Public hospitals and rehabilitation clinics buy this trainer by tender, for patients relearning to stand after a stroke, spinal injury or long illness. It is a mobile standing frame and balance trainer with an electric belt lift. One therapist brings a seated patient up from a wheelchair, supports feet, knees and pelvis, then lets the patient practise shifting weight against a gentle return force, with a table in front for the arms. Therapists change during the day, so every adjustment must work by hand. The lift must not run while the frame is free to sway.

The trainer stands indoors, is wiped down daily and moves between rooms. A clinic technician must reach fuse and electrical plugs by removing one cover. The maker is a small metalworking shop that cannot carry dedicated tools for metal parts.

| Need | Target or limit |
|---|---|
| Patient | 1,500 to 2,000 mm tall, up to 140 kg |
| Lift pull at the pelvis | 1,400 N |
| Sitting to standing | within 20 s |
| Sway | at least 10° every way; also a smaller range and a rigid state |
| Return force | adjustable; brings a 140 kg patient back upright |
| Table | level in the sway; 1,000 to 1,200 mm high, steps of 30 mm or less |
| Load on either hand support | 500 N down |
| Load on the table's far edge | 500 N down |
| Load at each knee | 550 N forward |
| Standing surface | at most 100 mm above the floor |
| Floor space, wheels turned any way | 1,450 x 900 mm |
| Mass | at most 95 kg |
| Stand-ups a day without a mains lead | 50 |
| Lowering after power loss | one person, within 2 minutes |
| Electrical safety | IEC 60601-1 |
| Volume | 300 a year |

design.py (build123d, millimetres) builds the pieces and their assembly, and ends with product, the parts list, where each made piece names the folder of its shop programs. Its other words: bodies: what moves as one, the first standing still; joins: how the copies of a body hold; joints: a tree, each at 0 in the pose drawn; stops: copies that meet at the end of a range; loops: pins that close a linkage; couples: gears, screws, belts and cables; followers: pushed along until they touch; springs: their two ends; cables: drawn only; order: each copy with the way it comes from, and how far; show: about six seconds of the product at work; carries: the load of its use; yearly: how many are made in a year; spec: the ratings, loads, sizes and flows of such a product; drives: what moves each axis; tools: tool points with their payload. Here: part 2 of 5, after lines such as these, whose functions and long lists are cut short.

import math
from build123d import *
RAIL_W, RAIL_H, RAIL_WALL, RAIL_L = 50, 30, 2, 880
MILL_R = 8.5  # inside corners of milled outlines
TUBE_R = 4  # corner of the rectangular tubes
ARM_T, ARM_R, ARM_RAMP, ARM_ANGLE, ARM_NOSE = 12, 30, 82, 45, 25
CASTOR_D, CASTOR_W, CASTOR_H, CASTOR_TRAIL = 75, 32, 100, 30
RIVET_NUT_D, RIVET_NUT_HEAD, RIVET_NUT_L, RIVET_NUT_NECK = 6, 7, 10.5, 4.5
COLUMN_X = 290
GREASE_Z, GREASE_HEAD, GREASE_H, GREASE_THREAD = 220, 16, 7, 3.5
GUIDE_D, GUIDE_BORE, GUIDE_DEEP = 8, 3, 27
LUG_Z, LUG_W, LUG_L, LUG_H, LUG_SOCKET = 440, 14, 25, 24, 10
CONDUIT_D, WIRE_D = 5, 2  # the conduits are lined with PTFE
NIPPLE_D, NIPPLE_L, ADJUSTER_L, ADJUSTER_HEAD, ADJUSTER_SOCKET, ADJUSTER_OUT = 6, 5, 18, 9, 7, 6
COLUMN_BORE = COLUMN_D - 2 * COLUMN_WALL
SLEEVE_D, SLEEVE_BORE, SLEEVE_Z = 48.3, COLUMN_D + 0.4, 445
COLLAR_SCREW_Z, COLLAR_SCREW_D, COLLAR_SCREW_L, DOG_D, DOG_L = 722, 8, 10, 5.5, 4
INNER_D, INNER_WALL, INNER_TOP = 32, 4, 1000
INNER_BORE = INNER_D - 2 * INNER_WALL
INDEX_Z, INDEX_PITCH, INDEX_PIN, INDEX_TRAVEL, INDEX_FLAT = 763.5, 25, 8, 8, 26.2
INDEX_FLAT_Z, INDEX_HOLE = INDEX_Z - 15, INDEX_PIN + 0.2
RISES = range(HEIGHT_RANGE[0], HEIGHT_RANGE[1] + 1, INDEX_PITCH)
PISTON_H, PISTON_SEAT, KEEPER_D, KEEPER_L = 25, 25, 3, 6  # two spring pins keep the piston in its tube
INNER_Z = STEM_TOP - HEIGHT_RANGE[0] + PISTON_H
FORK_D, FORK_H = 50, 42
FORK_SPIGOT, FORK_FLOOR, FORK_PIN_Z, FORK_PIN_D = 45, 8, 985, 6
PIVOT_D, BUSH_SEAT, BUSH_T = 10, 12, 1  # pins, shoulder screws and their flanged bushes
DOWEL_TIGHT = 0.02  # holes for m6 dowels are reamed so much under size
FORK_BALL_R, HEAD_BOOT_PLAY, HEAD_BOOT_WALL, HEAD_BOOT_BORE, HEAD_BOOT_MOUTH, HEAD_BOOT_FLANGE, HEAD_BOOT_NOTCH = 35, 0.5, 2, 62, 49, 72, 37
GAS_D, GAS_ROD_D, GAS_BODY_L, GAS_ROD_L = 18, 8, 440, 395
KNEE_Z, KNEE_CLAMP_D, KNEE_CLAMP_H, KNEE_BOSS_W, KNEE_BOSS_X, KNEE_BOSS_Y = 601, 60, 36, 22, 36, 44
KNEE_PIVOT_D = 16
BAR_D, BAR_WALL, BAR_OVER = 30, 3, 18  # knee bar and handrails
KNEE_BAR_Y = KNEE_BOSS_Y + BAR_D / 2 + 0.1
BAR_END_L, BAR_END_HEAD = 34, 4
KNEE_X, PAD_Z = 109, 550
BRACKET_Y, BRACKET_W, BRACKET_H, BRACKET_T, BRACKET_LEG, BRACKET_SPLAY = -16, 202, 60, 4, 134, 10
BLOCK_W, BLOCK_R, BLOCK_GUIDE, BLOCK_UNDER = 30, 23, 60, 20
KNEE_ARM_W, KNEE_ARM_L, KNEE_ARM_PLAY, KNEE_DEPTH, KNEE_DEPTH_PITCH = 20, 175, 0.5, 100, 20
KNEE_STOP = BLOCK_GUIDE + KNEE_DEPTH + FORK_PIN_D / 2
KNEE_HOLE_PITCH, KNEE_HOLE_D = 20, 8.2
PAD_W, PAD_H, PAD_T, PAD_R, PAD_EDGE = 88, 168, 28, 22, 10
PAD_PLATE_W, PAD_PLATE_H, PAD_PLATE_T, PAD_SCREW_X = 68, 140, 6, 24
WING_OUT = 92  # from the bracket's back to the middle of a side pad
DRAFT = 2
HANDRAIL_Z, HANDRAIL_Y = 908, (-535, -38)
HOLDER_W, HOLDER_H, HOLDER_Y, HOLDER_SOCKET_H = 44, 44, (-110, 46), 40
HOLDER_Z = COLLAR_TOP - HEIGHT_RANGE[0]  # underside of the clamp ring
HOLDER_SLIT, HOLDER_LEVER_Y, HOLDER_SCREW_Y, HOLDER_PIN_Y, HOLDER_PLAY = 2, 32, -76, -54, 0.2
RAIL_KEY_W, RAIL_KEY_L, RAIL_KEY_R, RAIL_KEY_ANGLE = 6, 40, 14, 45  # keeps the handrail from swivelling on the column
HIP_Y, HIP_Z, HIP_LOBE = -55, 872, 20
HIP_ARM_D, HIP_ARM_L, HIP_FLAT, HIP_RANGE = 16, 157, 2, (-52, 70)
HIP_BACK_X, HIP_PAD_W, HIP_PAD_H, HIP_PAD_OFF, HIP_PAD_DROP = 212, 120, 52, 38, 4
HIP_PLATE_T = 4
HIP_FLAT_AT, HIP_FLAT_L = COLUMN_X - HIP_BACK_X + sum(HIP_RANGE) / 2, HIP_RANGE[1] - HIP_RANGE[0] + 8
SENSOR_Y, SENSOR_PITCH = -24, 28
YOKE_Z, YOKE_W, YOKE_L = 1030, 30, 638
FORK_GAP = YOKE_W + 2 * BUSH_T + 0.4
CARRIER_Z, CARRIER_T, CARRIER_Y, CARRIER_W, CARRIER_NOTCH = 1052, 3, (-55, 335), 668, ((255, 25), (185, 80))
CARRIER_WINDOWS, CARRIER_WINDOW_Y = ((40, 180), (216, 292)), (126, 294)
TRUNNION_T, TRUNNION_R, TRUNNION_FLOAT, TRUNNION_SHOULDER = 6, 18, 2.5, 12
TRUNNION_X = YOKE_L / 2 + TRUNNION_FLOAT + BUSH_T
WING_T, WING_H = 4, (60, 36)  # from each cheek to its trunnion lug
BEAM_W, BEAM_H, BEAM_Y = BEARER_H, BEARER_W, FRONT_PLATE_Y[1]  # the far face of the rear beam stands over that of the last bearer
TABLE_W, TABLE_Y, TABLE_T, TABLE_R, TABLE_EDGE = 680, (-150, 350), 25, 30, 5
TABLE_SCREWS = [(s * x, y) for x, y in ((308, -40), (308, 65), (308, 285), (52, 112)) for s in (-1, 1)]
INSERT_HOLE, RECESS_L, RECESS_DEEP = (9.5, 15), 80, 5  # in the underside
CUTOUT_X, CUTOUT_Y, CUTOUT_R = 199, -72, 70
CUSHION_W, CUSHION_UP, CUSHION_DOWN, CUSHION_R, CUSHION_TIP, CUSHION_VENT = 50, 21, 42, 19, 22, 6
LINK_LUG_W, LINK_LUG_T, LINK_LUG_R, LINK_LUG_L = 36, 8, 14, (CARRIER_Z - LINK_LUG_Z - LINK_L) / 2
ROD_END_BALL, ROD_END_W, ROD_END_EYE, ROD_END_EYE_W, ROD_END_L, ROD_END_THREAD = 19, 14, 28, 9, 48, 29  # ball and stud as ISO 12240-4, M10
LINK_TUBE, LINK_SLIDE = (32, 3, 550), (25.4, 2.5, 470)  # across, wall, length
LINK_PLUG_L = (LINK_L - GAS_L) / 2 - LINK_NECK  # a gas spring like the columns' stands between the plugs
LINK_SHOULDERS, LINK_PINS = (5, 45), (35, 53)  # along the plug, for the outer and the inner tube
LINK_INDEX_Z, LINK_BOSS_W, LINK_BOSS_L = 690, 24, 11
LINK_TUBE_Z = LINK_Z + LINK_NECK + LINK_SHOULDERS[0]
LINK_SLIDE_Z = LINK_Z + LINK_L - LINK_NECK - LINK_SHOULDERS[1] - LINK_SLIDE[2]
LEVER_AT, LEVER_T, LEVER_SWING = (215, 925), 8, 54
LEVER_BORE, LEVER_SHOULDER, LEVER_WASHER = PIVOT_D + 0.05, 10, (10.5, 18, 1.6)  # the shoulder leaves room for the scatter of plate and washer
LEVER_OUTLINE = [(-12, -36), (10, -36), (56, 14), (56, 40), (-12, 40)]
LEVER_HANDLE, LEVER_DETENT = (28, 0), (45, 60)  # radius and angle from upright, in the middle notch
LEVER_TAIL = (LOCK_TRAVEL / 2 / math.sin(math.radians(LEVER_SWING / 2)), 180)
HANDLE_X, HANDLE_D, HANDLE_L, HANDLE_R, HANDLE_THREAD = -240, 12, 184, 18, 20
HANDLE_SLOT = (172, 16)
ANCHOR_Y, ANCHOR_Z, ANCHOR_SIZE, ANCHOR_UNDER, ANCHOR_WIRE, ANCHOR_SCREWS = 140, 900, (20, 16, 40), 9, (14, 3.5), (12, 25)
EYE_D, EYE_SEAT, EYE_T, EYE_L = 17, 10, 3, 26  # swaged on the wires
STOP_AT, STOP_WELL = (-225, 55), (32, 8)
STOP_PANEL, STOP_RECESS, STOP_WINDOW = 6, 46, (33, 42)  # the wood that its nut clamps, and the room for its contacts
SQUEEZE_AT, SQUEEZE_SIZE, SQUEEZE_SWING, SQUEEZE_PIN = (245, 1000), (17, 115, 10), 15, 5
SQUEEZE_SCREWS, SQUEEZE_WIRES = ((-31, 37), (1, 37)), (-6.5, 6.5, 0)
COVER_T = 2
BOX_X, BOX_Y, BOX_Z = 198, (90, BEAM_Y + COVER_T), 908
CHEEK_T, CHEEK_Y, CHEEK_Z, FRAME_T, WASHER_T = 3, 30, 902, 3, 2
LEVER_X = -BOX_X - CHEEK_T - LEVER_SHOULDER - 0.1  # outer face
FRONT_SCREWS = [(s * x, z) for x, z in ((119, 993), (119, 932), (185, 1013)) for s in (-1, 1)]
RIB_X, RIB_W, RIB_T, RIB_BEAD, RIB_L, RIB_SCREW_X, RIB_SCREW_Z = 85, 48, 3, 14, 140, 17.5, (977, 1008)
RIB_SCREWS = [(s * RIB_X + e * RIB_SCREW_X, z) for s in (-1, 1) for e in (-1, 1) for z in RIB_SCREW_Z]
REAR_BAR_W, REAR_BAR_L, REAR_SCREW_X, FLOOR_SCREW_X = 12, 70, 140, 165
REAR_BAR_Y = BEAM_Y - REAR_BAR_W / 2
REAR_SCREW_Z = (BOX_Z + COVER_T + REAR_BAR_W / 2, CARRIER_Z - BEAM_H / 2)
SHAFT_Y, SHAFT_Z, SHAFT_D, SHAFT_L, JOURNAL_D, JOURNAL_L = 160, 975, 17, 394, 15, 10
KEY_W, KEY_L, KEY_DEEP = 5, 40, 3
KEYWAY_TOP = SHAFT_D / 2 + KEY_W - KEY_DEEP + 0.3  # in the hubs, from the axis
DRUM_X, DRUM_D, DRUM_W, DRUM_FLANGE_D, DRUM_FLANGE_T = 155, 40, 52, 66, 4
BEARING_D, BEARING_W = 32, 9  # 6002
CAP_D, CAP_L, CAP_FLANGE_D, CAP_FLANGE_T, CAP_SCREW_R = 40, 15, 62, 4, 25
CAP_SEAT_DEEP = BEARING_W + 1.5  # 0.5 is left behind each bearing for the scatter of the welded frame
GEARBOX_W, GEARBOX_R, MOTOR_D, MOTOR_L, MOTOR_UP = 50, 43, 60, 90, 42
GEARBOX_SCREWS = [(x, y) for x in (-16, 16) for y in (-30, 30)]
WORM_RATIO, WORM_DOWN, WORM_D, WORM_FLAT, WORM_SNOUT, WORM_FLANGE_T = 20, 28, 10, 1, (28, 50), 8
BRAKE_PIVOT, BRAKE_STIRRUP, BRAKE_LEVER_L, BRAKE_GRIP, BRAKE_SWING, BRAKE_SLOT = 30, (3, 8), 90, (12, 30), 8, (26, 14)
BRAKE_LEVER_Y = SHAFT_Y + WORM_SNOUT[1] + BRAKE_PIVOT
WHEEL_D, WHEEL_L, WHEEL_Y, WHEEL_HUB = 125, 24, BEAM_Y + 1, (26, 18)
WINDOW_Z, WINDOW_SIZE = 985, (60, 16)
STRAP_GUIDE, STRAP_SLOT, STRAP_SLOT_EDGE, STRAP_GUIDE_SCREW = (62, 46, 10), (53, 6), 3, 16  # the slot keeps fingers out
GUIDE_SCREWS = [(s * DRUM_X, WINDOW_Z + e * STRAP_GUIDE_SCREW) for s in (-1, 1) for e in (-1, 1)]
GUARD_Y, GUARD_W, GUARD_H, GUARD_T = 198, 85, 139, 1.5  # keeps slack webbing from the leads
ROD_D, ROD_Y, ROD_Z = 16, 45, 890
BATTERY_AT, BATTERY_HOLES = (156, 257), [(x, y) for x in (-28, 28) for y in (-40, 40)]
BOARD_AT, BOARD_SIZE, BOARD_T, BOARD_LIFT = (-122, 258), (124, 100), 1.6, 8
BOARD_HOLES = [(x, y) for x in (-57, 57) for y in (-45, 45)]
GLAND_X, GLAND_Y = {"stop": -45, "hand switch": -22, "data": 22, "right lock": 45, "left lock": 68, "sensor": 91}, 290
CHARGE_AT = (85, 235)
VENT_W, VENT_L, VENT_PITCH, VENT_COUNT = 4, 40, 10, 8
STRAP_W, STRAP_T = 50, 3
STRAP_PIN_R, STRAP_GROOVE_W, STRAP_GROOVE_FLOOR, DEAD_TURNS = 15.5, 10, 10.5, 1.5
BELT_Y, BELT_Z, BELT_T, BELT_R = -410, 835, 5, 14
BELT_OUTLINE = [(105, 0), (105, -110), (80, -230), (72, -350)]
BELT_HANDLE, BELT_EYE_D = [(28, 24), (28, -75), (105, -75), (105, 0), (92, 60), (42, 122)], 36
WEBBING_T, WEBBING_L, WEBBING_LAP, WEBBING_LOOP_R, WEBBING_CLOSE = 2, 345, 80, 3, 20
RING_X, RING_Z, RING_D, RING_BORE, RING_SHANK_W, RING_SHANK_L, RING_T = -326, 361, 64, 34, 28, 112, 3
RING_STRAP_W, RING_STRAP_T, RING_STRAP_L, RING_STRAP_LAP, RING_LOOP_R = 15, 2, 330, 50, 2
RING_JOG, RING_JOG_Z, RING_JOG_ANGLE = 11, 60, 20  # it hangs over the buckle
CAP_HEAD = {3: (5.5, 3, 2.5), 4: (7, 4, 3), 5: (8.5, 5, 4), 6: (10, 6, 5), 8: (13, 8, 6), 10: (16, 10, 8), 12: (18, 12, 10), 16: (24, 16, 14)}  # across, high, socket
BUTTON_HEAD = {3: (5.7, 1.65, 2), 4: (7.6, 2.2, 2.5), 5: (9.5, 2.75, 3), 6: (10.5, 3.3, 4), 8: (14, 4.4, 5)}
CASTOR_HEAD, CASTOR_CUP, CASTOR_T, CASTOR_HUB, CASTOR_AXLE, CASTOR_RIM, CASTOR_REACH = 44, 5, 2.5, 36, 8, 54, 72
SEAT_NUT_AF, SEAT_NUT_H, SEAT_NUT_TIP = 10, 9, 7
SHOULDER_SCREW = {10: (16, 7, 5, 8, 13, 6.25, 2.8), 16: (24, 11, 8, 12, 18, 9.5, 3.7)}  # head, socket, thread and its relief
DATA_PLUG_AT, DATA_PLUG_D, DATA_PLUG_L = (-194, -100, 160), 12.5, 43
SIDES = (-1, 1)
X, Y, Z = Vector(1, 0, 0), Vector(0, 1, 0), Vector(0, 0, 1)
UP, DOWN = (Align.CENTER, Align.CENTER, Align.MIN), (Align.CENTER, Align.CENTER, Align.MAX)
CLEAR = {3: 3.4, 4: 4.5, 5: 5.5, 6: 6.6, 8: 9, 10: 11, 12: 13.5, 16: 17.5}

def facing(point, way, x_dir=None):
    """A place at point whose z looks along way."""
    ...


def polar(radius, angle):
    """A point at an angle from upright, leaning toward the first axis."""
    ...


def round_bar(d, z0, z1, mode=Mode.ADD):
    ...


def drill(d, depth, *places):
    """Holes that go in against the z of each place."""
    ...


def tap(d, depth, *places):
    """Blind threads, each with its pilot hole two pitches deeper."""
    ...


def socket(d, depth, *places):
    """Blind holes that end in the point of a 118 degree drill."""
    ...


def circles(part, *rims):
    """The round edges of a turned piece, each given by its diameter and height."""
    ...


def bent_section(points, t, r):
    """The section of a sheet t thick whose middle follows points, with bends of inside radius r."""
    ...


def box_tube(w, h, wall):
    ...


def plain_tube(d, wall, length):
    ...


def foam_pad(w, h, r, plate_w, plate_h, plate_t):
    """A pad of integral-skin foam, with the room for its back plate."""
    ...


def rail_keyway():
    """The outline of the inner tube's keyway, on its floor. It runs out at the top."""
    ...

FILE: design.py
def make_inner_tube():
    """x points to the keyway."""
    turn = Rot(Z=-RAIL_KEY_ANGLE)
    with BuildPart() as tube:
        add(plain_tube(INNER_D, INNER_WALL, INNER_TOP - INNER_Z))
        drill(INDEX_HOLE, INNER_D / 2, *[turn * facing((0, INNER_D / 2, INDEX_Z - rise - INNER_Z), Y) for rise in RISES])
        drill(FORK_PIN_D, INNER_D, turn * facing((INNER_D / 2, 0, FORK_PIN_Z - INNER_Z), X))
        drill(KEEPER_D, INNER_D, turn * facing((INNER_D / 2, 0, PISTON_H / 2), X))
        extrude(rail_keyway(), amount=INNER_WALL, mode=Mode.SUBTRACT)
        drill(PISTON_SEAT, PISTON_H + 1, facing((0, 0, 0), -Z))
    return tube.part


def make_guide_piston():
    d, spigot, bore = COLUMN_BORE - 0.35, PISTON_SEAT + 0.08, GAS_D + 1
    with BuildPart() as piston:
        round_bar(d, -PISTON_H, 0)
        round_bar(spigot, 0, PISTON_H)
        Hole(bore / 2)
        chamfer(circles(piston, (d, -PISTON_H), (spigot, PISTON_H), (bore, -PISTON_H)), 1)
        drill(KEEPER_D, INNER_D, facing((INNER_D / 2, 0, PISTON_H / 2), X))
    return piston.part


def make_column_fork():
    spigot = INNER_BORE - 0.25
    with BuildPart() as fork:
        round_bar(FORK_D, 0, FORK_H)
        with Locations((0, 0, YOKE_Z - INNER_TOP)):
            Sphere(FORK_BALL_R, mode=Mode.INTERSECT)
        round_bar(spigot, -FORK_SPIGOT, 0)
        chamfer(circles(fork, (FORK_D, FORK_H), (spigot, -FORK_SPIGOT)), 1)
        with Locations((0, 0, FORK_FLOOR)):
            Box(FORK_D + 2, FORK_GAP, FORK_H, align=UP, mode=Mode.SUBTRACT)
        tap(8, 13, facing((0, 0, -FORK_SPIGOT), -Z))
        drill(FORK_PIN_D, INNER_D, facing((INNER_D / 2, 0, FORK_PIN_Z - INNER_TOP), X))
        drill(PIVOT_D - DOWEL_TIGHT, FORK_D, facing((0, FORK_D / 2, YOKE_Z - INNER_TOP), Y))
    return fork.part


def head_boot_section(wall=0):
    """Half of the room inside the boot, or with its wall."""
    pivot, ball, bore = CARRIER_Z - YOKE_Z, FORK_BALL_R + HEAD_BOOT_PLAY + wall, HEAD_BOOT_BORE / 2 + wall
    with BuildSketch(Plane.XZ) as outline:
        with Locations((0, pivot)):
            Circle(ball)
        Rectangle(bore, pivot, align=Align.MIN)
        Rectangle(bore, pivot + ball, align=Align.MIN, mode=Mode.INTERSECT)
    return outline.sketch


def head_boot_notch():
    with BuildSketch(Plane.XZ) as notch:
        RectangleRounded(HEAD_BOOT_NOTCH, 2 * (CARRIER_Z - YOKE_Z) + HEAD_BOOT_NOTCH, 8)
    return notch.sketch


def make_head_boot():
    """Origin on the carrier. The yoke lies along y in its two notches, and the yoke's pin goes in through its holes."""
    with BuildPart() as boot:
        revolve(head_boot_section(HEAD_BOOT_WALL), Axis.Z)
        round_bar(HEAD_BOOT_FLANGE, 0, HEAD_BOOT_WALL)
        revolve(head_boot_section(), Axis.Z, mode=Mode.SUBTRACT)
        Hole(HEAD_BOOT_MOUTH / 2)
        extrude(head_boot_notch(), amount=FORK_D, both=True, mode=Mode.SUBTRACT)
        drill(CLEAR[PIVOT_D], 2 * FORK_D, facing((FORK_D, 0, CARRIER_Z - YOKE_Z), X))
    return boot.part


# ---- Knee support

def make_knee_clamp():
    with BuildPart() as clamp:
        with BuildSketch() as outline:
            Circle(KNEE_CLAMP_D / 2)
            Rectangle(KNEE_BOSS_X, KNEE_BOSS_W, align=(Align.MIN, Align.CENTER))
            Rectangle(KNEE_BOSS_W, KNEE_BOSS_Y, align=(Align.CENTER, Align.MIN))
            roots = [v for v in outline.vertices() if min(v.X, v.Y) > -KNEE_BOSS_W and abs(math.hypot(v.X, v.Y) - KNEE_CLAMP_D / 2) < 0.01]
            fillet(roots, MILL_R)
            Circle((SLEEVE_D + 0.3) / 2, mode=Mode.SUBTRACT)
        extrude(amount=KNEE_CLAMP_H / 2, both=True)
        drill(8, KNEE_BOSS_X, facing((KNEE_BOSS_X, 0, 0), X))
        drill(12, KNEE_BOSS_Y, facing((0, KNEE_BOSS_Y, 0), Y))
    return clamp.part


def make_knee_bar():
    with BuildPart() as bar:
        Cylinder(BAR_D / 2, 2 * (COLUMN_X + BAR_OVER))
        Hole(BAR_D / 2 - BAR_WALL)
        drill(KNEE_PIVOT_D + 0.5, BAR_D, *[facing((0, BAR_D / 2, s * COLUMN_X), Y) for s in SIDES])
        drill(KNEE_HOLE_D, BAR_D, *[facing((0, BAR_D / 2, s * (KNEE_X + k * KNEE_HOLE_PITCH)), Y) for s in SIDES for k in (0, 1)])
    return bar.part


def make_bar_end():
    spigot = BAR_D - 2 * BAR_WALL + 0.08
    with BuildPart() as end:
        round_bar(BAR_D, 0, BAR_END_HEAD)
        round_bar(spigot, -BAR_END_L, 0)
        chamfer(circles(end, (BAR_D, BAR_END_HEAD), (spigot, -BAR_END_L)), 1.5)
        drill(KNEE_PIVOT_D + 0.1, BAR_D, facing((0, BAR_D / 2, -BAR_OVER), Y))
    return end.part


def make_knee_block():
    face, low, guide = BRACKET_Y - KNEE_BAR_Y, PAD_Z - KNEE_Z, KNEE_ARM_W + KNEE_ARM_PLAY
    back, under = face + BLOCK_GUIDE, low - BLOCK_UNDER
    with BuildPart() as block:
        with BuildSketch() as outline:
            Polygon((face, under), (back, under), (back, low + 22), (BLOCK_R, -20), (BLOCK_R, BLOCK_R), (-25, BLOCK_R), (face, low + 25), align=None)
            fillet([v for v in outline.vertices() if v.X > face + 1], MILL_R)
            Circle((BAR_D + 0.2) / 2, mode=Mode.SUBTRACT)
        extrude(amount=BLOCK_W / 2, both=True)
        drill(KNEE_HOLE_D, BLOCK_R, facing((BLOCK_R, 0, 0), X))
        tap(8, 30, facing((0, 0, 0), X))
        with Locations((face + BLOCK_GUIDE / 2, low, 0)):
            Box(BLOCK_GUIDE, guide, guide, mode=Mode.SUBTRACT)
        drill(16, BLOCK_UNDER, facing((face + BLOCK_GUIDE / 2, under, 0), -Y))  # M16 x 1.5
    return block.part


def make_knee_arm():
    """Origin on the back of the bracket. The tube stands half-way through it, and is welded from the pad's side."""
    with BuildPart() as arm:
        extrude(Plane.XY.offset(-BRACKET_T / 2) * box_tube(KNEE_ARM_W, KNEE_ARM_W, RAIL_WALL), amount=KNEE_ARM_L)
        drill(INDEX_HOLE, KNEE_ARM_W, *[facing((0, KNEE_ARM_W / 2, BLOCK_GUIDE / 2 + depth), Y) for depth in range(0, KNEE_DEPTH + 1, KNEE_DEPTH_PITCH)])
        drill(FORK_PIN_D, KNEE_ARM_W, facing((KNEE_ARM_W / 2, 0, KNEE_STOP), X))
    return arm.part


def pad_seats():
    """Where the front pad, the inner pad and the splayed outer pad sit on their bracket."""
    half, skin = BRACKET_W / 2, Pos(0, 0, BRACKET_T / 2)
    outer = Vector(half, -BRACKET_T / 2) + Vector(polar(WING_OUT, 180 - BRACKET_SPLAY))
    return [facing((0, -BRACKET_T, 0), -Y, X),
            facing((-half, -BRACKET_T / 2 - WING_OUT, 0), X, Y) * skin,
            Pos(outer) * Rot(Z=BRACKET_SPLAY) * facing((0, 0, 0), -X, Y) * skin]


def make_knee_bracket():
    inner, outer = Vector(-BRACKET_W / 2, -BRACKET_T / 2), Vector(BRACKET_W / 2, -BRACKET_T / 2)
    line = [inner - Y * BRACKET_LEG, inner, outer, outer + Vector(polar(BRACKET_LEG, 180 - BRACKET_SPLAY))]
    with BuildPart() as bracket:
        extrude(bent_section(line, BRACKET_T, 6), amount=BRACKET_H / 2, both=True)
        drill(CLEAR[6], BRACKET_T, *[seat * Pos(s * PAD_SCREW_X, 0, 0) for seat in pad_seats() for s in SIDES])
        with BuildSketch(Plane.XZ):
            RectangleRounded(KNEE_ARM_W + 0.2, KNEE_ARM_W + 0.2, TUBE_R)
        extrude(amount=BRACKET_T, mode=Mode.SUBTRACT)
    return bracket.part


def make_knee_pad():
    return foam_pad(PAD_W, PAD_H, PAD_R, PAD_PLATE_W, PAD_PLATE_H, PAD_PLATE_T)


def make_pad_plate():
    with BuildPart() as plate:
        with BuildSketch():
            RectangleRounded(PAD_PLATE_W, PAD_PLATE_H, PAD_R - PAD_EDGE)
        extrude(amount=PAD_PLATE_T)
        drill(6, PAD_PLATE_T, *[(s * PAD_SCREW_X, 0, PAD_PLATE_T) for s in SIDES])
    return plate.part


# ---- Handrails and hip pads

def rail_holder(side):
    """Origin on the column's axis, level with the handrail. The clamping lever and the set screw come from the outer side."""
    near, far = HOLDER_Y
    low, half, lobe = HOLDER_Z - HANDRAIL_Z, HOLDER_SOCKET_H / 2, HIP_Z - HIP_LOBE - HANDRAIL_Z
    high, step = low + HOLDER_H, HIP_Y + HIP_LOBE
    with BuildPart() as holder:
        with BuildSketch(Plane.YZ) as outline:
            Polygon((near, -half), (HIP_Y - HIP_LOBE, -half), (HIP_Y - HIP_LOBE, lobe), (step, lobe), (step, low), (far, low),
                    (far, high), (step, high), (step - HOLDER_H + half - low - 6, half), (near, half), align=None)
            fillet(outline.vertices(), MILL_R)
        extrude(amount=HOLDER_W / 2, both=True)
        drill(INNER_D + HOLDER_PLAY, HOLDER_H, (0, 0, high))
        with Locations(Pos(Z=low) * Rot(Z=RAIL_KEY_ANGLE)):
            Box(RAIL_KEY_R + RAIL_KEY_W, RAIL_KEY_W, HOLDER_H, align=(Align.MIN, Align.CENTER, Align.MIN), mode=Mode.SUBTRACT)
        with Locations((0, 0, low)):
            Box(HOLDER_SLIT, far, HOLDER_H, align=(Align.CENTER, Align.MIN, Align.MIN), mode=Mode.SUBTRACT)
        drill(BAR_D + HOLDER_PLAY, HANDRAIL_Y[1] - near, facing((0, near, 0), -Y))
        drill(6, HOLDER_W / 2, facing((side * HOLDER_W / 2, HOLDER_SCREW_Y, 0), side * X))
        drill(FORK_PIN_D, HOLDER_W, facing((HOLDER_W / 2, HOLDER_PIN_Y, 0), X))
        drill(HIP_ARM_D + 0.2, HOLDER_W, facing((HOLDER_W / 2, HIP_Y, HIP_Z - HANDRAIL_Z), X))
        drill(8, HIP_LOBE, facing((0, HIP_Y, lobe), -Z))
        lever = facing((side * HOLDER_W / 2, HOLDER_LEVER_Y, low + HOLDER_H / 2), side * X)
        drill(8, HOLDER_W, lever)
        drill(CLEAR[8], HOLDER_W / 2, lever)
        if side > 0:  # seat of the tilt sensor
            tap(4, 9, *[facing((-HOLDER_W / 2, SENSOR_Y, low + (HOLDER_H + s * SENSOR_PITCH) / 2), -X) for s in SIDES])
    return holder.part


def make_rail_holder_left():
    return rail_holder(-1)


def make_rail_holder_right():
    return rail_holder(1)


def make_handrail():
    """A cross pin keeps it in its holder; the set screw only takes up the play."""
    with BuildPart() as rail:
        add(plain_tube(BAR_D, BAR_WALL, HANDRAIL_Y[1] - HANDRAIL_Y[0]))
        drill(FORK_PIN_D, BAR_D, facing((BAR_D / 2, 0, HOLDER_PIN_Y - HANDRAIL_Y[0]), X))
    return rail.part


def make_hip_arm():
    with BuildPart() as arm:
        round_bar(HIP_ARM_D, 0, HIP_ARM_L)
        with Locations((0, HIP_ARM_D / 2 - HIP_FLAT, HIP_FLAT_AT)):  # the knob bears here and stops at the ends
            Box(HIP_ARM_D, HIP_ARM_D, HIP_FLAT_L, align=(Align.CENTER, Align.MIN, Align.CENTER), mode=Mode.SUBTRACT)
    return arm.part


def make_hip_pad():
    return foam_pad(HIP_PAD_W, HIP_PAD_H, PAD_R, HIP_PAD_W - 2 * PAD_EDGE, HIP_PAD_H - 2 * PAD_EDGE, HIP_PLATE_T)


def make_hip_plate():
    with BuildPart() as plate:
        with BuildSketch():
            RectangleRounded(HIP_PAD_W - 2 * PAD_EDGE, HIP_PAD_H - 2 * PAD_EDGE, PAD_R - PAD_EDGE)
        extrude(amount=HIP_PLATE_T)
    return plate.part


# ---- Yoke and table

def make_yoke():
    with BuildPart() as yoke:
        Box(YOKE_L, YOKE_W, YOKE_W)
        drill(BUSH_SEAT, YOKE_W, *[facing((s * COLUMN_X, YOKE_W / 2, 0), Y) for s in SIDES])
        tap(8, 15, *[facing((s * YOKE_L / 2, 0, 0), s * X) for s in SIDES])
    return yoke.part


def make_carrier():
    (near, far), ((outer, step), (inner, front)) = CARRIER_Y, CARRIER_NOTCH
    with BuildPart() as carrier:
        with BuildSketch() as outline:
            half = [(inner, front), (inner, step), (outer, step), (outer, near), (CARRIER_W / 2, near), (CARRIER_W / 2, far)]
            Polygon(*half, *[(-x, y) for x, y in half[::-1]], align=None)
            fillet(outline.vertices(), 8)
            for first, last in CARRIER_WINDOWS:
                with Locations(*[(s * (first + last) / 2, sum(CARRIER_WINDOW_Y) / 2) for s in SIDES]):
                    RectangleRounded(last - first, CARRIER_WINDOW_Y[1] - CARRIER_WINDOW_Y[0], 8, mode=Mode.SUBTRACT)
            with Locations(*TABLE_SCREWS, *[(x, SHAFT_Y + y) for x, y in GEARBOX_SCREWS]):
                Circle(CLEAR[6] / 2, mode=Mode.SUBTRACT)
            with Locations(STOP_AT):
                RectangleRounded(*STOP_WINDOW, 3, mode=Mode.SUBTRACT)
        extrude(amount=CARRIER_T)
    return carrier.part


def make_trunnion_lug():
    """It runs on past the frame wing to the rear beam, as the side of the table's frame. Both lugs are alike; the left takes the height lever."""
    top = CARRIER_Z - YOKE_Z
    with BuildPart() as lug:
        with BuildSketch() as outline:
            Polygon((-TRUNNION_R, -TRUNNION_R), (BOX_Y[0] + TRUNNION_R, -TRUNNION_R), (BEAM_Y, top - BEAM_H), (BEAM_Y, top), (-TRUNNION_R, top), align=None)
            fillet(outline.vertices().group_by(Axis.Y)[0].sort_by(Axis.X)[0], 12)
        extrude(amount=TRUNNION_T)
        drill(BUSH_SEAT, TRUNNION_T, (0, 0, TRUNNION_T))
        drill(4, TRUNNION_T, *[(SQUEEZE_AT[0] + y, SQUEEZE_AT[1] + z - YOKE_Z, TRUNNION_T) for y, z in SQUEEZE_SCREWS])
    return lug.part


def make_frame_wing():
    length = TRUNNION_X - BOX_X - CHEEK_T
    with BuildPart() as wing:
        with BuildSketch():
            Polygon((0, 0), (0, -WING_H[0]), (length, -WING_H[1]), (length, 0), align=None)
        extrude(amount=WING_T / 2, both=True)
    return wing.part


def make_rear_beam():
    with BuildPart() as beam:
        extrude(Plane.YZ * box_tube(BEAM_W, BEAM_H, RAIL_WALL), amount=TRUNNION_X, both=True)
        with Locations(*[facing((s * REAR_SCREW_X, BEAM_W / 2, 0), Y) for s in SIDES]):
            CounterSinkHole(RIVET_NUT_D / 2, RIVET_NUT_HEAD / 2, 2 * RAIL_WALL, 90)
    return beam.part


def table_outline():
    near, far = TABLE_Y
    with BuildSketch() as outline:
        Polygon((-TABLE_W / 2, near), (-CUTOUT_X, near), (-CUTOUT_X, CUTOUT_Y), (CUTOUT_X, CUTOUT_Y), (CUTOUT_X, near),
                (TABLE_W / 2, near), (TABLE_W / 2, far), (-TABLE_W / 2, far), align=None)
        fillet([v for v in outline.vertices() if abs(v.X) > CUTOUT_X + 1], TABLE_R)
        fillet([v for v in outline.vertices() if abs(v.Y - CUTOUT_Y) < 0.01], CUTOUT_R)
        fillet([v for v in outline.vertices() if abs(abs(v.X) - CUTOUT_X) + abs(v.Y - near) < 0.01], TABLE_EDGE + 1)
    return outline.sketch


def make_table():
    with BuildPart() as table:
        extrude(table_outline(), amount=TABLE_T, dir=Z)
        fillet(table.faces().sort_by(Axis.Z)[-1].edges() + table.faces().sort_by(Axis.Z)[0].edges(), TABLE_EDGE)
        with BuildSketch():
            with Locations((HANDLE_X, LEVER_AT[0])):
                SlotOverall(*HANDLE_SLOT, rotation=90)
            with Locations(STOP_AT):
                Circle(22.3 / 2)  # IEC 60947-5-1 panel hole
        extrude(amount=TABLE_T, mode=Mode.SUBTRACT)
        drill(*STOP_WELL, (*STOP_AT, TABLE_T))
        drill(STOP_RECESS, TABLE_T - STOP_WELL[1] - STOP_PANEL, facing((*STOP_AT, 0), -Z))
        with BuildSketch():  # room for the gear motor's screw heads
            with Locations((0, SHAFT_Y)):
                RectangleRounded(GEARBOX_W, RECESS_L, MILL_R)
        extrude(amount=RECESS_DEEP, mode=Mode.SUBTRACT)
        drill(*INSERT_HOLE, *[facing((x, y, 0), -Z) for x, y in TABLE_SCREWS])
    return table.part


def make_body_cushion():
    """It follows the table's cut-out, whose top edge lies at z = 0."""
    half, lean = CUSHION_W / 2, math.tan(math.radians(DRAFT))
    with BuildSketch() as section:
        Polygon((0, -CUSHION_DOWN), (half - CUSHION_DOWN * lean, -CUSHION_DOWN), (half, 0), (half - CUSHION_UP * lean, CUSHION_UP), (0, CUSHION_UP), align=None)
        fillet([v for v in section.vertices() if v.X > 1 and abs(v.Y) > 1], CUSHION_R)
    outer, inner = section.sketch, section.sketch.mirror(Plane.YZ)
    lip = inner + split(outer, Plane.ZX, mode=Mode.PRIVATE)
    corner = Vector(CUTOUT_X - CUTOUT_R, CUTOUT_Y - CUTOUT_R)
    front, side, wing = Plane((0, CUTOUT_Y, 0), Y, X), Plane(corner + X * CUTOUT_R, X, -Y), Plane((CUTOUT_X, TABLE_Y[0], 0), X, -Y)
    with BuildPart() as cushion:
        extrude(front * lip, amount=corner.X, dir=X)
        revolve(side * lip, Axis(corner, Z), 90)
        extrude(side * lip, amount=corner.Y - TABLE_Y[0], dir=-Y)
        extrude(wing * (inner + outer), amount=CUSHION_TIP, dir=-Y)
        revolve(wing.offset(CUSHION_TIP) * outer, Axis(wing.offset(CUSHION_TIP).origin, -Z), 180)
        drill(CUSHION_VENT, CUSHION_VENT + 1, wing.offset(CUSHION_TIP + half + 1).location)
        mirror(about=Plane.YZ)
    return cushion.part


# ---- Levelling link

def make_link_lug():
    """Origin in the hole."""
    with BuildPart() as lug:
        with BuildSketch() as outline:
            with Locations((0, LINK_LUG_R)):
                Rectangle(LINK_LUG_W, LINK_LUG_L + LINK_LUG_R, align=(Align.CENTER, Align.MAX))
            fillet(outline.vertices().group_by(Axis.Y)[-1], LINK_LUG_R)
        extrude(amount=LINK_LUG_T)
        drill(10.2, LINK_LUG_T, (0, 0, LINK_LUG_T))
    return lug.part


def make_link_plug():
    """Its first step fits the outer tube and its second the inner one, so that both ends take the same plug."""
    wide, narrow = [d - 2 * wall - 0.4 for d, wall, _ in (LINK_TUBE, LINK_SLIDE)]
    with BuildPart() as plug:
        round_bar(LINK_TUBE[0], 0, LINK_SHOULDERS[0])
        round_bar(wide, 0, LINK_SHOULDERS[1])
        round_bar(narrow, 0, LINK_PLUG_L)
        chamfer(circles(plug, (LINK_TUBE[0], 0), (wide, LINK_SHOULDERS[1]), (narrow, LINK_PLUG_L)), 0.5)
        tap(10, 22, facing((0, 0, 0), -Z))
        tap(8, 13, (0, 0, LINK_PLUG_L))
        drill(FORK_PIN_D, wide, *[facing((wide / 2, 0, z), X) for z in LINK_PINS])
    return plug.part


def make_link_tube():
    d = LINK_TUBE[0]
    with BuildPart() as tube:
        add(plain_tube(*LINK_TUBE))
        drill(FORK_PIN_D, d, facing((d / 2, 0, LINK_PINS[0] - LINK_SHOULDERS[0]), X))
        drill(INDEX_HOLE, d / 2, facing((0, d / 2, LINK_INDEX_Z - LINK_TUBE_Z), Y))
    return tube.part


def make_link_boss():
    """A saddle for the index plunger. Origin on the tube's axis."""
    face = LINK_TUBE[0] / 2 + LINK_BOSS_L
    with BuildPart() as boss:
        with BuildSketch():
            with Locations((0, face)):
                Rectangle(LINK_BOSS_W, LINK_BOSS_L + LINK_TUBE[1], align=(Align.CENTER, Align.MAX))
            Circle(LINK_TUBE[0] / 2, mode=Mode.SUBTRACT)
        extrude(amount=LINK_BOSS_W / 2, both=True)
        drill(16, face, facing((0, face, 0), Y))  # M16 x 1.5
    return boss.part


def make_link_slide():
    d, _, length = LINK_SLIDE
    with BuildPart() as tube:
        add(plain_tube(*LINK_SLIDE))
        drill(FORK_PIN_D, d, facing((d / 2, 0, length + LINK_SHOULDERS[1] - LINK_PINS[1]), X))
        drill(INDEX_HOLE, d / 2, *[facing((0, d / 2, LINK_INDEX_Z - rise - LINK_SLIDE_Z), Y) for rise in RISES])
    return tube.part


# ---- Release

def make_release_lever():
    with BuildPart() as lever:
        with BuildSketch() as outline:
            Polygon(*LEVER_OUTLINE, align=None)
            fillet(outline.vertices(), 8)
        extrude(amount=LEVER_T)
        drill(LEVER_BORE, LEVER_T, (0, 0, LEVER_T))
        drill(HANDLE_D + 0.2, LEVER_T, (*polar(*LEVER_HANDLE), LEVER_T))
        drill(16, LEVER_T, (*polar(*LEVER_DETENT), LEVER_T))
        drill(6, LEVER_T, (*polar(*LEVER_TAIL), LEVER_T))
    return lever.part


def make_release_handle():
    crank = LEVER_X + LEVER_T - HANDLE_X
    with BuildPart() as handle:
        with BuildLine():
            FilletPolyline((crank, 0, 0), (0, 0, 0), (0, 0, HANDLE_L), radius=HANDLE_R)
        with BuildSketch(Plane.YZ.offset(crank)):
            Circle(HANDLE_D / 2)
        sweep()
    return handle.part


def make_cable_anchor():
    """Origin on the cheek, level with the middle between the wires, at the face that takes the conduits."""
    w, l, h = ANCHOR_SIZE
    wires = [facing((-ANCHOR_WIRE[0], 0, s * ANCHOR_WIRE[1]), -Y) for s in SIDES]
    with BuildPart() as anchor:
        with Locations((0, 0, -ANCHOR_UNDER)):
            Box(w, l, h, align=(Align.MAX, Align.MIN, Align.MIN))
        socket(CONDUIT_D + 0.2, LUG_SOCKET, *wires)
        drill(GUIDE_BORE, l, *wires)
        drill(CLEAR[4], w, *[facing((0, l / 2, z), X) for z in ANCHOR_SCREWS])
    return anchor.part


# ---- Belt lift

def cap_screw_places():
    return [polar(CAP_SCREW_R, a) for a in (0, 120, 240)]


def make_winder_cheek():
    """Drawn in y and z from the drum shaft. Both cheeks are alike; the left takes the release."""
    far, notch = BOX_Y[1], (BEAM_Y - BEAM_W, CARRIER_Z - BEAM_H)
    detents = [Vector(LEVER_AT) + Vector(polar(LEVER_DETENT[0], LEVER_DETENT[1] + k * LEVER_SWING / 2)) for k in (-1, 0, 1)]
    with BuildPart() as cheek:
        with BuildSketch(Plane((-SHAFT_Y, -SHAFT_Z, 0))) as outline:
            Polygon((CHEEK_Y, CARRIER_Z), (CHEEK_Y, ROD_Z - 13), (ROD_Y + 15, ROD_Z - 13), (BOX_Y[0], CHEEK_Z), (far, CHEEK_Z),
                    (far, notch[1]), notch, (notch[0], CARRIER_Z), align=None)
            fillet([v for v in outline.vertices() if v.Y < SHAFT_Z], 10)
            with Locations(LEVER_AT, (ROD_Y, ROD_Z)):
                Circle(8.3 / 2, mode=Mode.SUBTRACT)
            with Locations(*detents):
                Circle(4, mode=Mode.SUBTRACT)
            with Locations(*[(ANCHOR_Y + ANCHOR_SIZE[1] / 2, ANCHOR_Z + z) for z in ANCHOR_SCREWS]):
                Circle(2, mode=Mode.SUBTRACT)
        extrude(amount=CHEEK_T)
        drill(CAP_D + 0.2, CHEEK_T, (0, 0, CHEEK_T))
        drill(4, CHEEK_T, *[(*p, CHEEK_T) for p in cap_screw_places()])
    return cheek.part


def strap_windows():
    with BuildSketch() as windows:
        with Locations(*[(s * DRUM_X, WINDOW_Z - SHAFT_Z) for s in SIDES]):
            RectangleRounded(*WINDOW_SIZE, 3)
    return windows.sketch


def make_front_frame():
    low = BOX_Z + 12 - SHAFT_Z
    with BuildPart() as frame:
        with BuildSketch():
            with Locations((0, low)):
                Rectangle(2 * BOX_X, CARRIER_Z - SHAFT_Z - low, align=(Align.CENTER, Align.MIN))
            RectangleRounded(104, 80, 10, mode=Mode.SUBTRACT)
            add(strap_windows(), mode=Mode.SUBTRACT)
        extrude(amount=FRAME_T)
        drill(4, FRAME_T, *[(x, z - SHAFT_Z, FRAME_T) for x, z in FRONT_SCREWS + RIB_SCREWS + GUIDE_SCREWS])
    return frame.part

def make_rear_bar():
    """Origin on the cheek."""
    with BuildPart() as bar:
        Box(REAR_BAR_L, REAR_BAR_W, REAR_BAR_W, align=(Align.MAX, Align.CENTER, Align.CENTER))
        drill(4, REAR_BAR_W, facing((REAR_SCREW_X - BOX_X, REAR_BAR_W / 2, 0), Y), (FLOOR_SCREW_X - BOX_X, 0, REAR_BAR_W / 2))
    return bar.part


def make_drum_guard():
    with BuildPart() as guard:
        with BuildSketch():
            RectangleRounded(GUARD_W, GUARD_H, 4)
        extrude(amount=GUARD_T)
    return guard.part


def make_winder_cover():
    """Front and floor. Origin under the floor, below the middle of the drum shaft."""
    near, far, half = BOX_Y[0] - SHAFT_Y, BEAM_Y - 0.5 - SHAFT_Y, COVER_T / 2
    line = [(near + half, RIB_L), (near + half, half), (far, half)]
    with BuildPart() as cover:
        extrude(Plane.YZ * bent_section(line, COVER_T, COVER_T), amount=BOX_X - 0.5, both=True)
        with BuildSketch(Plane((0, near, SHAFT_Z - BOX_Z), X, -Y)):
            add(strap_windows())
            with Locations(*[(x, z - SHAFT_Z) for x, z in FRONT_SCREWS + RIB_SCREWS + GUIDE_SCREWS]):
                Circle(CLEAR[4] / 2)
        extrude(amount=-COVER_T, mode=Mode.SUBTRACT)
        with BuildSketch(Plane((0, -SHAFT_Y, 0))):  # floor
            with Locations(*[(BATTERY_AT[0] + x, BATTERY_AT[1] + y) for x, y in BATTERY_HOLES], *[(s * FLOOR_SCREW_X, REAR_BAR_Y) for s in SIDES]):
                Circle(CLEAR[4] / 2)
            with Locations(*[(BOARD_AT[0] + x, BOARD_AT[1] + y) for x, y in BOARD_HOLES]):
                Circle(4.2 / 2)
            with Locations(CHARGE_AT, *[(x, GLAND_Y) for x in GLAND_X.values()]):
                Circle(12.3 / 2)
            with Locations((0, SHAFT_Y)):
                with GridLocations(VENT_L + VENT_PITCH, VENT_PITCH, 2, VENT_COUNT):
                    SlotOverall(VENT_L, VENT_W)
            with Locations((0, BRAKE_LEVER_Y)):
                SlotOverall(*BRAKE_SLOT, rotation=90)
        extrude(amount=COVER_T, mode=Mode.SUBTRACT)
    return cover.part


def make_rear_lid():
    """No lead hangs on it, and it comes off over the hand wheel; behind it lie the fuse and the plugs. Origin on the worm's axis"""
    axis = SHAFT_Z - WORM_DOWN
    with BuildPart() as lid:
        with BuildSketch():
            with Locations((0, BOX_Z - axis)):
                RectangleRounded(2 * BOX_X - 1, RIB_L, 3, align=(Align.CENTER, Align.MIN))
            Circle(WHEEL_D / 2 + 2, mode=Mode.SUBTRACT)
            with Locations(*[(s * REAR_SCREW_X, z - axis) for s in SIDES for z in REAR_SCREW_Z]):
                Circle(CLEAR[4] / 2, mode=Mode.SUBTRACT)
            with Locations(*[(s * REAR_SCREW_X, WORM_DOWN) for s in SIDES]):
                with GridLocations(VENT_PITCH, 0, VENT_COUNT, 1):
                    SlotOverall(VENT_L, VENT_W, rotation=90, mode=Mode.SUBTRACT)
        extrude(amount=COVER_T)
    return lid.part


def rib_section():
    half = [(RIB_W / 2, 0), (RIB_W / 2, RIB_T), (RIB_BEAD / 2 + RIB_T, RIB_T), (RIB_BEAD / 2, RIB_BEAD)]
    return half + [(-x, y) for x, y in half[::-1]]


def make_cover_rib():
    with BuildPart() as rib:
        with BuildSketch():
            Polygon(*rib_section(), align=None)
        extrude(amount=RIB_L)
        drill(CLEAR[4], RIB_T, *[facing((s * RIB_SCREW_X, RIB_T, z - BOX_Z), Y) for s in SIDES for z in RIB_SCREW_Z])
    return rib.part


def make_strap_guide():
    w, h, t = STRAP_GUIDE
    with BuildPart() as guide:
        with BuildSketch():
            RectangleRounded(w, h, 5)
            SlotOverall(*STRAP_SLOT, mode=Mode.SUBTRACT)
        extrude(amount=t)
        fillet([edge for face in guide.faces().filter_by(Plane.XY) for edge in face.inner_wires()[0].edges()], STRAP_SLOT_EDGE)
        drill(CLEAR[4], t, *[(0, s * STRAP_GUIDE_SCREW, t) for s in SIDES])
    return guide.part


def make_drum_shaft():
    half, shoulder, journal = SHAFT_L / 2, SHAFT_L / 2 - JOURNAL_L, JOURNAL_D + 0.01
    with BuildPart() as shaft:
        round_bar(journal, -half, half)  # k5 seats for 6002 bearings
        round_bar(SHAFT_D, -shoulder, shoulder)
        chamfer(circles(shaft, (journal, -half), (journal, half)), 0.8)
        with BuildSketch(Plane.YZ.offset(SHAFT_D / 2 - KEY_DEEP)):  # DIN 6885 keyways
            with Locations(*[(0, z) for z in (-DRUM_X, 0, DRUM_X)]):
                SlotOverall(KEY_L, KEY_W, rotation=90)
        extrude(amount=KEY_DEEP, mode=Mode.SUBTRACT)
    return shaft.part


def make_strap_drum():
    half, bore = DRUM_W / 2 + DRUM_FLANGE_T, SHAFT_D + 0.05
    with BuildPart() as drum:
        round_bar(DRUM_D, -half, half)
        round_bar(DRUM_FLANGE_D, -half, -DRUM_W / 2)
        round_bar(DRUM_FLANGE_D, DRUM_W / 2, half)
        Hole(bore / 2)
        chamfer(circles(drum, (DRUM_FLANGE_D, -half), (DRUM_FLANGE_D, half), (bore, half), (bore, -half)), 0.5)
        Box(KEYWAY_TOP, KEY_W, 2 * half, align=(Align.MIN, Align.CENTER, Align.CENTER), mode=Mode.SUBTRACT)
        drill(6, DRUM_D / 2, facing((DRUM_D / 2, 0, 0), X))
        with BuildSketch(Plane.YZ.offset(-STRAP_GROOVE_FLOOR)):
            RectangleRounded(STRAP_GROOVE_W, DRUM_W - 0.5, 3)
        extrude(amount=-DRUM_D, mode=Mode.SUBTRACT)
        drill(CLEAR[6], half, facing((-STRAP_PIN_R, 0, -half), -Z))
        drill(6, half, (-STRAP_PIN_R, 0, half))
    return drum.part


def make_bearing_cap():
    seat = BEARING_D + 0.015
    with BuildPart() as cap:
        round_bar(CAP_FLANGE_D, 0, CAP_FLANGE_T)
        round_bar(CAP_D, -CAP_L, 0)
        drill(seat, CAP_SEAT_DEEP, facing((0, 0, -CAP_L), -Z))  # H7 seat, which slides over the standing ring of a 6002 bearing
        drill(BEARING_D - 5, BEARING_W + 4, facing((0, 0, -CAP_L), -Z))
        chamfer(circles(cap, (CAP_D, -CAP_L), (seat, -CAP_L), (CAP_FLANGE_D, CAP_FLANGE_T)), 0.6)
        drill(CLEAR[4], CAP_FLANGE_T, *[(*p, CAP_FLANGE_T) for p in cap_screw_places()])
    return cap.part


def make_tie_rod():
    with BuildPart() as rod:
        Cylinder(ROD_D / 2, 2 * BOX_X)
        tap(8, 16, *[facing((0, 0, s * BOX_X), s * Z) for s in SIDES])
    return rod.part


def make_control_board():
    with BuildPart() as board:
        with BuildSketch():
            Rectangle(*BOARD_SIZE)
            with Locations(*BOARD_HOLES):
                Circle(1.6, mode=Mode.SUBTRACT)
        extrude(amount=BOARD_T)
    return board.part


# ---- Straps and pelvic belt

def make_pelvic_belt():
    """Folded in two; origin in the middle of the fold."""
    with BuildPart() as belt:
        with BuildSketch(Plane.XZ.offset(BELT_R), Plane.XZ.offset(-BELT_R - BELT_T)) as half:
            Polygon(*[(-x, z) for x, z in BELT_OUTLINE], *BELT_OUTLINE[::-1], align=None)
            fillet([v for v in half.vertices() if v.Y < -1], 35)
        extrude(amount=BELT_T)
        with BuildSketch(Plane.YZ):
            Circle(BELT_R + BELT_T)
            Circle(BELT_R, mode=Mode.SUBTRACT)
            split(bisect_by=Plane.ZX)
        extrude(amount=BELT_OUTLINE[0][0], both=True)
    return belt.part


def make_belt_handle():
    """It bridges the webbing on the back of the belt. The therapist guides the pelvis by it, and hangs the belt up."""
    with BuildPart() as handle:
        with BuildSketch() as outline:
            Polygon(*BELT_HANDLE, *[(-x, z) for x, z in BELT_HANDLE[::-1]], align=None)
            corners = [v for v in outline.vertices() if v.Y < -1 or abs(v.X) < STRAP_W / 2 + 5]
            fillet([v for v in outline.vertices() if v not in corners], 50)
            fillet([v for v in outline.vertices() if any(v.distance_to(corner) < 0.01 for corner in corners)], 8)
            with Locations((0, HANDRAIL_Z - BELT_Z - (BELT_EYE_D - BAR_D) / 2)):
                Circle(BELT_EYE_D / 2, mode=Mode.SUBTRACT)
        extrude(amount=BELT_T)
    return handle.part


def make_belt_webbing():
    """Origin in the middle of the belt's fold."""
    outer, r, lap = BELT_R + BELT_T + WEBBING_T / 2, WEBBING_LOOP_R + WEBBING_T / 2, WEBBING_T + 0.1
    slant = math.radians(WEBBING_CLOSE)
    with BuildPart() as webbing:
        with BuildSketch(Plane.YZ):
            with BuildLine():
                CenterArc((0, 0), outer, 0, 180)
                for s in SIDES:
                    leg = Line((s * outer, 0), (s * outer, -WEBBING_L))
                    loop = JernArc(leg @ 1, leg % 1, r, s * (180 + WEBBING_CLOSE))
                    back = Line(loop @ 1, loop @ 1 + (loop % 1) * ((2 * r * math.cos(slant) - lap) / math.sin(slant)))
                    bend = JernArc(back @ 1, back % 1, r, -s * WEBBING_CLOSE)
                    Line(bend @ 1, bend @ 1 + Y * WEBBING_LAP)
            trace(line_width=WEBBING_T)
        extrude(amount=STRAP_W / 2, both=True)
    return webbing.part


def make_belt_ring():
    with BuildPart() as ring:
        with BuildSketch():
            Circle(RING_D / 2)
            with Locations((0, RING_SHANK_L / 2)):
                RectangleRounded(RING_SHANK_W, RING_SHANK_L, 4)
            Circle(RING_BORE / 2, mode=Mode.SUBTRACT)
            with Locations((0, RING_SHANK_L - 9)):
                RectangleRounded(RING_STRAP_W + 3, 8, 1, mode=Mode.SUBTRACT)
            with Locations((0, RING_SHANK_L / 2 + 8)):
                SlotOverall(50, 6, rotation=90, mode=Mode.SUBTRACT)
        extrude(amount=RING_T / 2, both=True)
    return ring.part


def make_ring_strap():
    """Origin in the middle of the loop that carries the ring."""
    r, jog = RING_LOOP_R + RING_STRAP_T / 2, RING_JOG / 2 / (1 - math.cos(math.radians(RING_JOG_ANGLE)))
    with BuildPart() as strap:
        with BuildSketch(Plane.YZ):
            with BuildLine():
                Line((r, RING_JOG_Z), (r, 0))
                out = JernArc((r, RING_JOG_Z), (0, 1), jog, -RING_JOG_ANGLE)
                back = JernArc(out @ 1, out % 1, jog, RING_JOG_ANGLE)
                Line(back @ 1, (r + RING_JOG, RING_STRAP_L))
                loop = CenterArc((0, 0), r, 0, -184)
                Line(loop @ 1, loop @ 1 + (loop % 1) * RING_STRAP_LAP)
            trace(line_width=RING_STRAP_T)
        extrude(amount=RING_STRAP_W / 2, both=True)
    return strap.part


# ---- Standard parts

def hexagon(af, z0, z1):
    with BuildPart() as prism:
        with BuildSketch(Plane.XY.offset(z0)):
            RegularPolygon(af / 2, 6, major_radius=False)
        extrude(amount=z1 - z0)
    return prism.part


def make_cap_screw(d, length):
    across, high, af = CAP_HEAD[d]
    with BuildPart() as screw:
        round_bar(across, 0, high)
        round_bar(d, -length, 0)
        chamfer(circles(screw, (across, high), (d, -length)), 0.1 * d)
        add(hexagon(af, 0.45 * high, high), mode=Mode.SUBTRACT)
    return screw.part


def make_button_screw(d, length):
    across, high, af = BUTTON_HEAD[d]
    with BuildPart() as screw:
        round_bar(across, 0, high)
        fillet(circles(screw, (across, high)), 0.85 * high)
        round_bar(d, -length, 0)
        add(hexagon(af, 0.4 * high, high), mode=Mode.SUBTRACT)
    return screw.part


def make_countersunk_screw(d, length):
    with BuildPart() as screw:
        Cone(d / 2, 1.12 * d, 0.62 * d, align=DOWN)
        round_bar(d, -length, 0)
        add(hexagon(BUTTON_HEAD[d][2], -0.45 * d, 0), mode=Mode.SUBTRACT)
    return screw.part


def make_set_screw(d, length):
    with BuildPart() as screw:
        round_bar(d, -length, 0)
        chamfer(circles(screw, (d, -length)), 0.1 * d)
        add(hexagon(d / 2, -0.4 * length, 0), mode=Mode.SUBTRACT)
    return screw.part


def make_collar_screw():
    with BuildPart() as screw:
        add(make_set_screw(COLLAR_SCREW_D, COLLAR_SCREW_L - DOG_L))
        round_bar(DOG_D, -COLLAR_SCREW_L, DOG_L - COLLAR_SCREW_L)
        chamfer(circles(screw, (DOG_D, -COLLAR_SCREW_L)), 0.3)
    return screw.part


def make_shoulder_screw(d, length):
    across, high, af, size, reach, neck, relief = SHOULDER_SCREW[d]
    top = length + 0.2  # ISO 7379 shoulders are 0 to 0.25 over their length
    with BuildPart() as screw:
        round_bar(across, top, top + high)
        round_bar(d, 0, top)
        round_bar(neck, -relief, 0)
        round_bar(size, -reach, -relief)
        chamfer(circles(screw, (across, top + high), (size, -reach)), 0.7)
        add(hexagon(af, top + 0.4 * high, top + high), mode=Mode.SUBTRACT)
    return screw.part


def make_nut(d, af, high, collar=0):
    with BuildPart() as nut:
        add(hexagon(af, 0, high))
        round_bar(0.94 * af, 0, high + collar)
        Hole(d / 2)
    return nut.part


def make_seat_nut():
    """Origin at its tip."""
    with BuildPart() as nut:
        add(hexagon(SEAT_NUT_AF, 0, SEAT_NUT_H))
        Cone(SEAT_NUT_TIP / 2, SEAT_NUT_TIP / 2 + SEAT_NUT_H, SEAT_NUT_H, align=UP, mode=Mode.INTERSECT)
        Hole(3)
    return nut.part


def make_grease_nipple():
    with BuildPart() as nipple:
        round_bar(8, -GREASE_THREAD, GREASE_H)
        add(hexagon(GREASE_HEAD + 1, 0, GREASE_H - 4))
        round_bar(GREASE_HEAD, GREASE_H - 2, GREASE_H)
        chamfer(circles(nipple, (GREASE_HEAD, GREASE_H)), 0.8)
        Hole(1)
    return nipple.part


def make_washer(bore, d, t):
    return plain_tube(d, (d - bore) / 2, t)


def make_dowel(d, length):
    with BuildPart() as pin:
        round_bar(d, 0, length)
        chamfer(circles(pin, (d, 0), (d, length)), 0.1 * d)
    return pin.part


def make_spring_pin(d, length):
    with BuildPart() as pin:
        round_bar(d, -length, 0)
        chamfer(circles(pin, (d, 0), (d, -length)), 0.1 * d)
        Hole(0.3 * d)
        Box(0.12 * d, d, length, align=(Align.CENTER, Align.MAX, Align.MAX), mode=Mode.SUBTRACT)
    return pin.part


def make_flanged_bush(length):
    with BuildPart() as bush:
        round_bar(18, 0, BUSH_T)
        round_bar(BUSH_SEAT, BUSH_T - length, 0)
        chamfer(circles(bush, (BUSH_SEAT, BUSH_T - length)), 0.4)
        Hole((PIVOT_D + 0.05) / 2)
    return bush.part


def make_key():
    with BuildPart() as key:
        with BuildSketch():
            SlotOverall(KEY_L, KEY_W)
        extrude(amount=KEY_W)
    return key.part


def make_bearing_inner():
    return make_washer(JOURNAL_D, 20.4, BEARING_W)


def make_bearing_outer():
    return make_washer(20.5, BEARING_D, BEARING_W)


def make_rivet_nut():
    with BuildPart() as nut:
        round_bar(RIVET_NUT_D, -RIVET_NUT_L, 0)  # setting upsets its neck behind the wall
        Cone(RIVET_NUT_D / 2, RIVET_NUT_HEAD / 2, (RIVET_NUT_HEAD - RIVET_NUT_D) / 2, align=DOWN)
        Hole(2)
        drill(4.6, RIVET_NUT_NECK, (0, 0, 0))
    return nut.part


def make_rail_key():
    with BuildPart() as key:
        Box(RAIL_KEY_W, RAIL_KEY_W, RAIL_KEY_L, align=(Align.MIN, Align.CENTER, Align.CENTER))
    return key.part


def make_cable_adjuster():
    with BuildPart() as adjuster:
        add(hexagon(8, 0, ADJUSTER_HEAD))
        round_bar(6, -ADJUSTER_L, 0)
        Hole(GUIDE_BORE / 2)
        drill(CONDUIT_D + 0.2, ADJUSTER_SOCKET, (0, 0, ADJUSTER_HEAD))
    return adjuster.part


def make_data_plug():
    with BuildPart() as plug:
        round_bar(8, 0, 6.5)
        round_bar(10, 6.5, 11)
        round_bar(DATA_PLUG_D, 11, DATA_PLUG_L)
        chamfer(circles(plug, (DATA_PLUG_D, DATA_PLUG_L)), 2)
        drill(5.6, 6, facing((0, 0, 0), -Z))
    return plug.part


def make_wood_insert():
    with BuildPart() as insert:
        round_bar(12, -13, 0)
        Hole(3)
        add(hexagon(6.2, -4, 0), mode=Mode.SUBTRACT)
    return insert.part


def make_tube_plug():
    bore = BAR_D - 2 * BAR_WALL
    with BuildPart() as plug:
        round_bar(BAR_D, 0, 4)
        fillet(circles(plug, (BAR_D, 4)), 1.6)
        round_bar(bore - 2.4, -13, 0)
        for z in (-3, -6, -9, -12):
            round_bar(bore, z, z + 0.9)
        round_bar(bore - 5.6, -13, 0, Mode.SUBTRACT)
    return plug.part


def make_gland():
    with BuildPart() as gland:
        round_bar(12, -8, 6)
        add(hexagon(15, 0, 3.5))
        round_bar(16.7, 5.5, 22)
        fillet(circles(gland, (16.7, 22)), 4)
        Hole(3.3)
    return gland.part


def make_wire_eye():
    with BuildPart() as eye:
        with BuildSketch():
            Circle(EYE_D / 2)
            Rectangle(EYE_L, 5, align=(Align.MIN, Align.CENTER))
            Circle((EYE_SEAT + 0.3) / 2, mode=Mode.SUBTRACT)
        extrude(amount=EYE_T / 2, both=True)
        drill(WIRE_D, EYE_L, facing((EYE_L, 0, 0), X))
    return eye.part


# ---- Units as sold

def make_castor_head():
    under = -CASTOR_CUP - CASTOR_T - 0.4
    with BuildPart() as head:
        round_bar(CASTOR_HEAD, -CASTOR_CUP, 0)
        fillet(circles(head, (CASTOR_HEAD, 0)), 2.5)
        round_bar(12, under, ARM_T)
        round_bar(17, under - 2, under)
        chamfer(circles(head, (12, ARM_T)), 1)
    return head.part


def castor_axle():
    return facing((CASTOR_TRAIL, 0, CASTOR_D / 2 - CASTOR_H), Y)


def make_castor_fork():
    top, axle, outside = -CASTOR_CUP - 0.2, CASTOR_D / 2 - CASTOR_H, CASTOR_HUB + 2 * CASTOR_T
    with BuildPart() as fork:
        round_bar(CASTOR_HEAD, top - CASTOR_T, top)
        with BuildSketch(Plane.XZ) as hood:
            Polygon((-18, top), (-16, top - 14), (CASTOR_TRAIL - 6, axle - 11), (CASTOR_TRAIL + 10, axle - 7), (CASTOR_TRAIL + 22, top - 14),
                    (CASTOR_TRAIL + 8, top), align=None)
            fillet([v for v in hood.vertices() if v.X > -17], 7)
        extrude(amount=outside / 2, both=True)
        with Locations((0, 0, top - CASTOR_T)):
            Box(2 * CASTOR_D, CASTOR_HUB, CASTOR_H, align=DOWN, mode=Mode.SUBTRACT)
        with BuildSketch(Plane.XZ):  # the brake pedal, released
            Polygon((CASTOR_TRAIL + 6, top - 15), (CASTOR_REACH, top - 20), (CASTOR_REACH, top - 17), (CASTOR_TRAIL + 6, top - 11), align=None)
        extrude(amount=CASTOR_HUB / 2, both=True)
        with Locations(castor_axle()):
            Cylinder(0.85 * CASTOR_AXLE, outside + 6)
            Cylinder(0.85 * CASTOR_AXLE, CASTOR_HUB, mode=Mode.SUBTRACT)
            Cylinder(CASTOR_AXLE / 2, CASTOR_HUB)
        drill(12.2, CASTOR_T, (0, 0, top))
    return fork.part


def make_castor_wheel():
    with BuildPart() as wheel:
        with Locations(castor_axle()):
            Cylinder(CASTOR_RIM / 2, CASTOR_W - 2)
            Cylinder(1.15 * CASTOR_AXLE, CASTOR_HUB - 0.4)
            Cylinder(CASTOR_AXLE / 2 + 0.1, CASTOR_HUB, mode=Mode.SUBTRACT)
    return wheel.part


def make_castor_tyre():
    with BuildPart() as tyre:
        with Locations(castor_axle()):
            Cylinder(CASTOR_D / 2, CASTOR_W)
            fillet(tyre.edges().filter_by(GeomType.CIRCLE), 7)
            Cylinder(CASTOR_RIM / 2, CASTOR_W, mode=Mode.SUBTRACT)
    return tyre.part


def make_rod_end():
    """Origin in the middle of the ball, whose bore lies along y; the stud points up."""
    with BuildPart() as end:
        Cylinder(ROD_END_EYE / 2, ROD_END_EYE_W, rotation=(90, 0, 0))
        fillet(end.edges().filter_by(GeomType.CIRCLE), 1.5)
        round_bar(10, ROD_END_EYE / 2 - 2, ROD_END_L)
        chamfer(circles(end, (10, ROD_END_L)), 1)
        Sphere(ROD_END_BALL / 2 + 0.03, rotation=(90, 0, 0), mode=Mode.SUBTRACT)
    return end.part


def make_rod_end_ball():
    with BuildPart() as ball:
        Sphere(ROD_END_BALL / 2)
        Box(ROD_END_EYE, ROD_END_EYE, ROD_END_W, mode=Mode.INTERSECT)
        Hole(5)
    return ball.part


def make_gas_rod():
    with BuildPart() as rod:
        round_bar(GAS_ROD_D, -10, GAS_ROD_L)
        round_bar(12, 0, 4)
    return rod.part


def make_gas_cylinder():
    with BuildPart() as cylinder:
        round_bar(GAS_D, -GAS_BODY_L, 0)
        round_bar(8, 0, 10)
        chamfer(circles(cylinder, (GAS_D, -GAS_BODY_L)), 1.5)
        drill(GAS_ROD_D + 0.1, GAS_ROD_L, facing((0, 0, -GAS_BODY_L), -Z))
    return cylinder.part
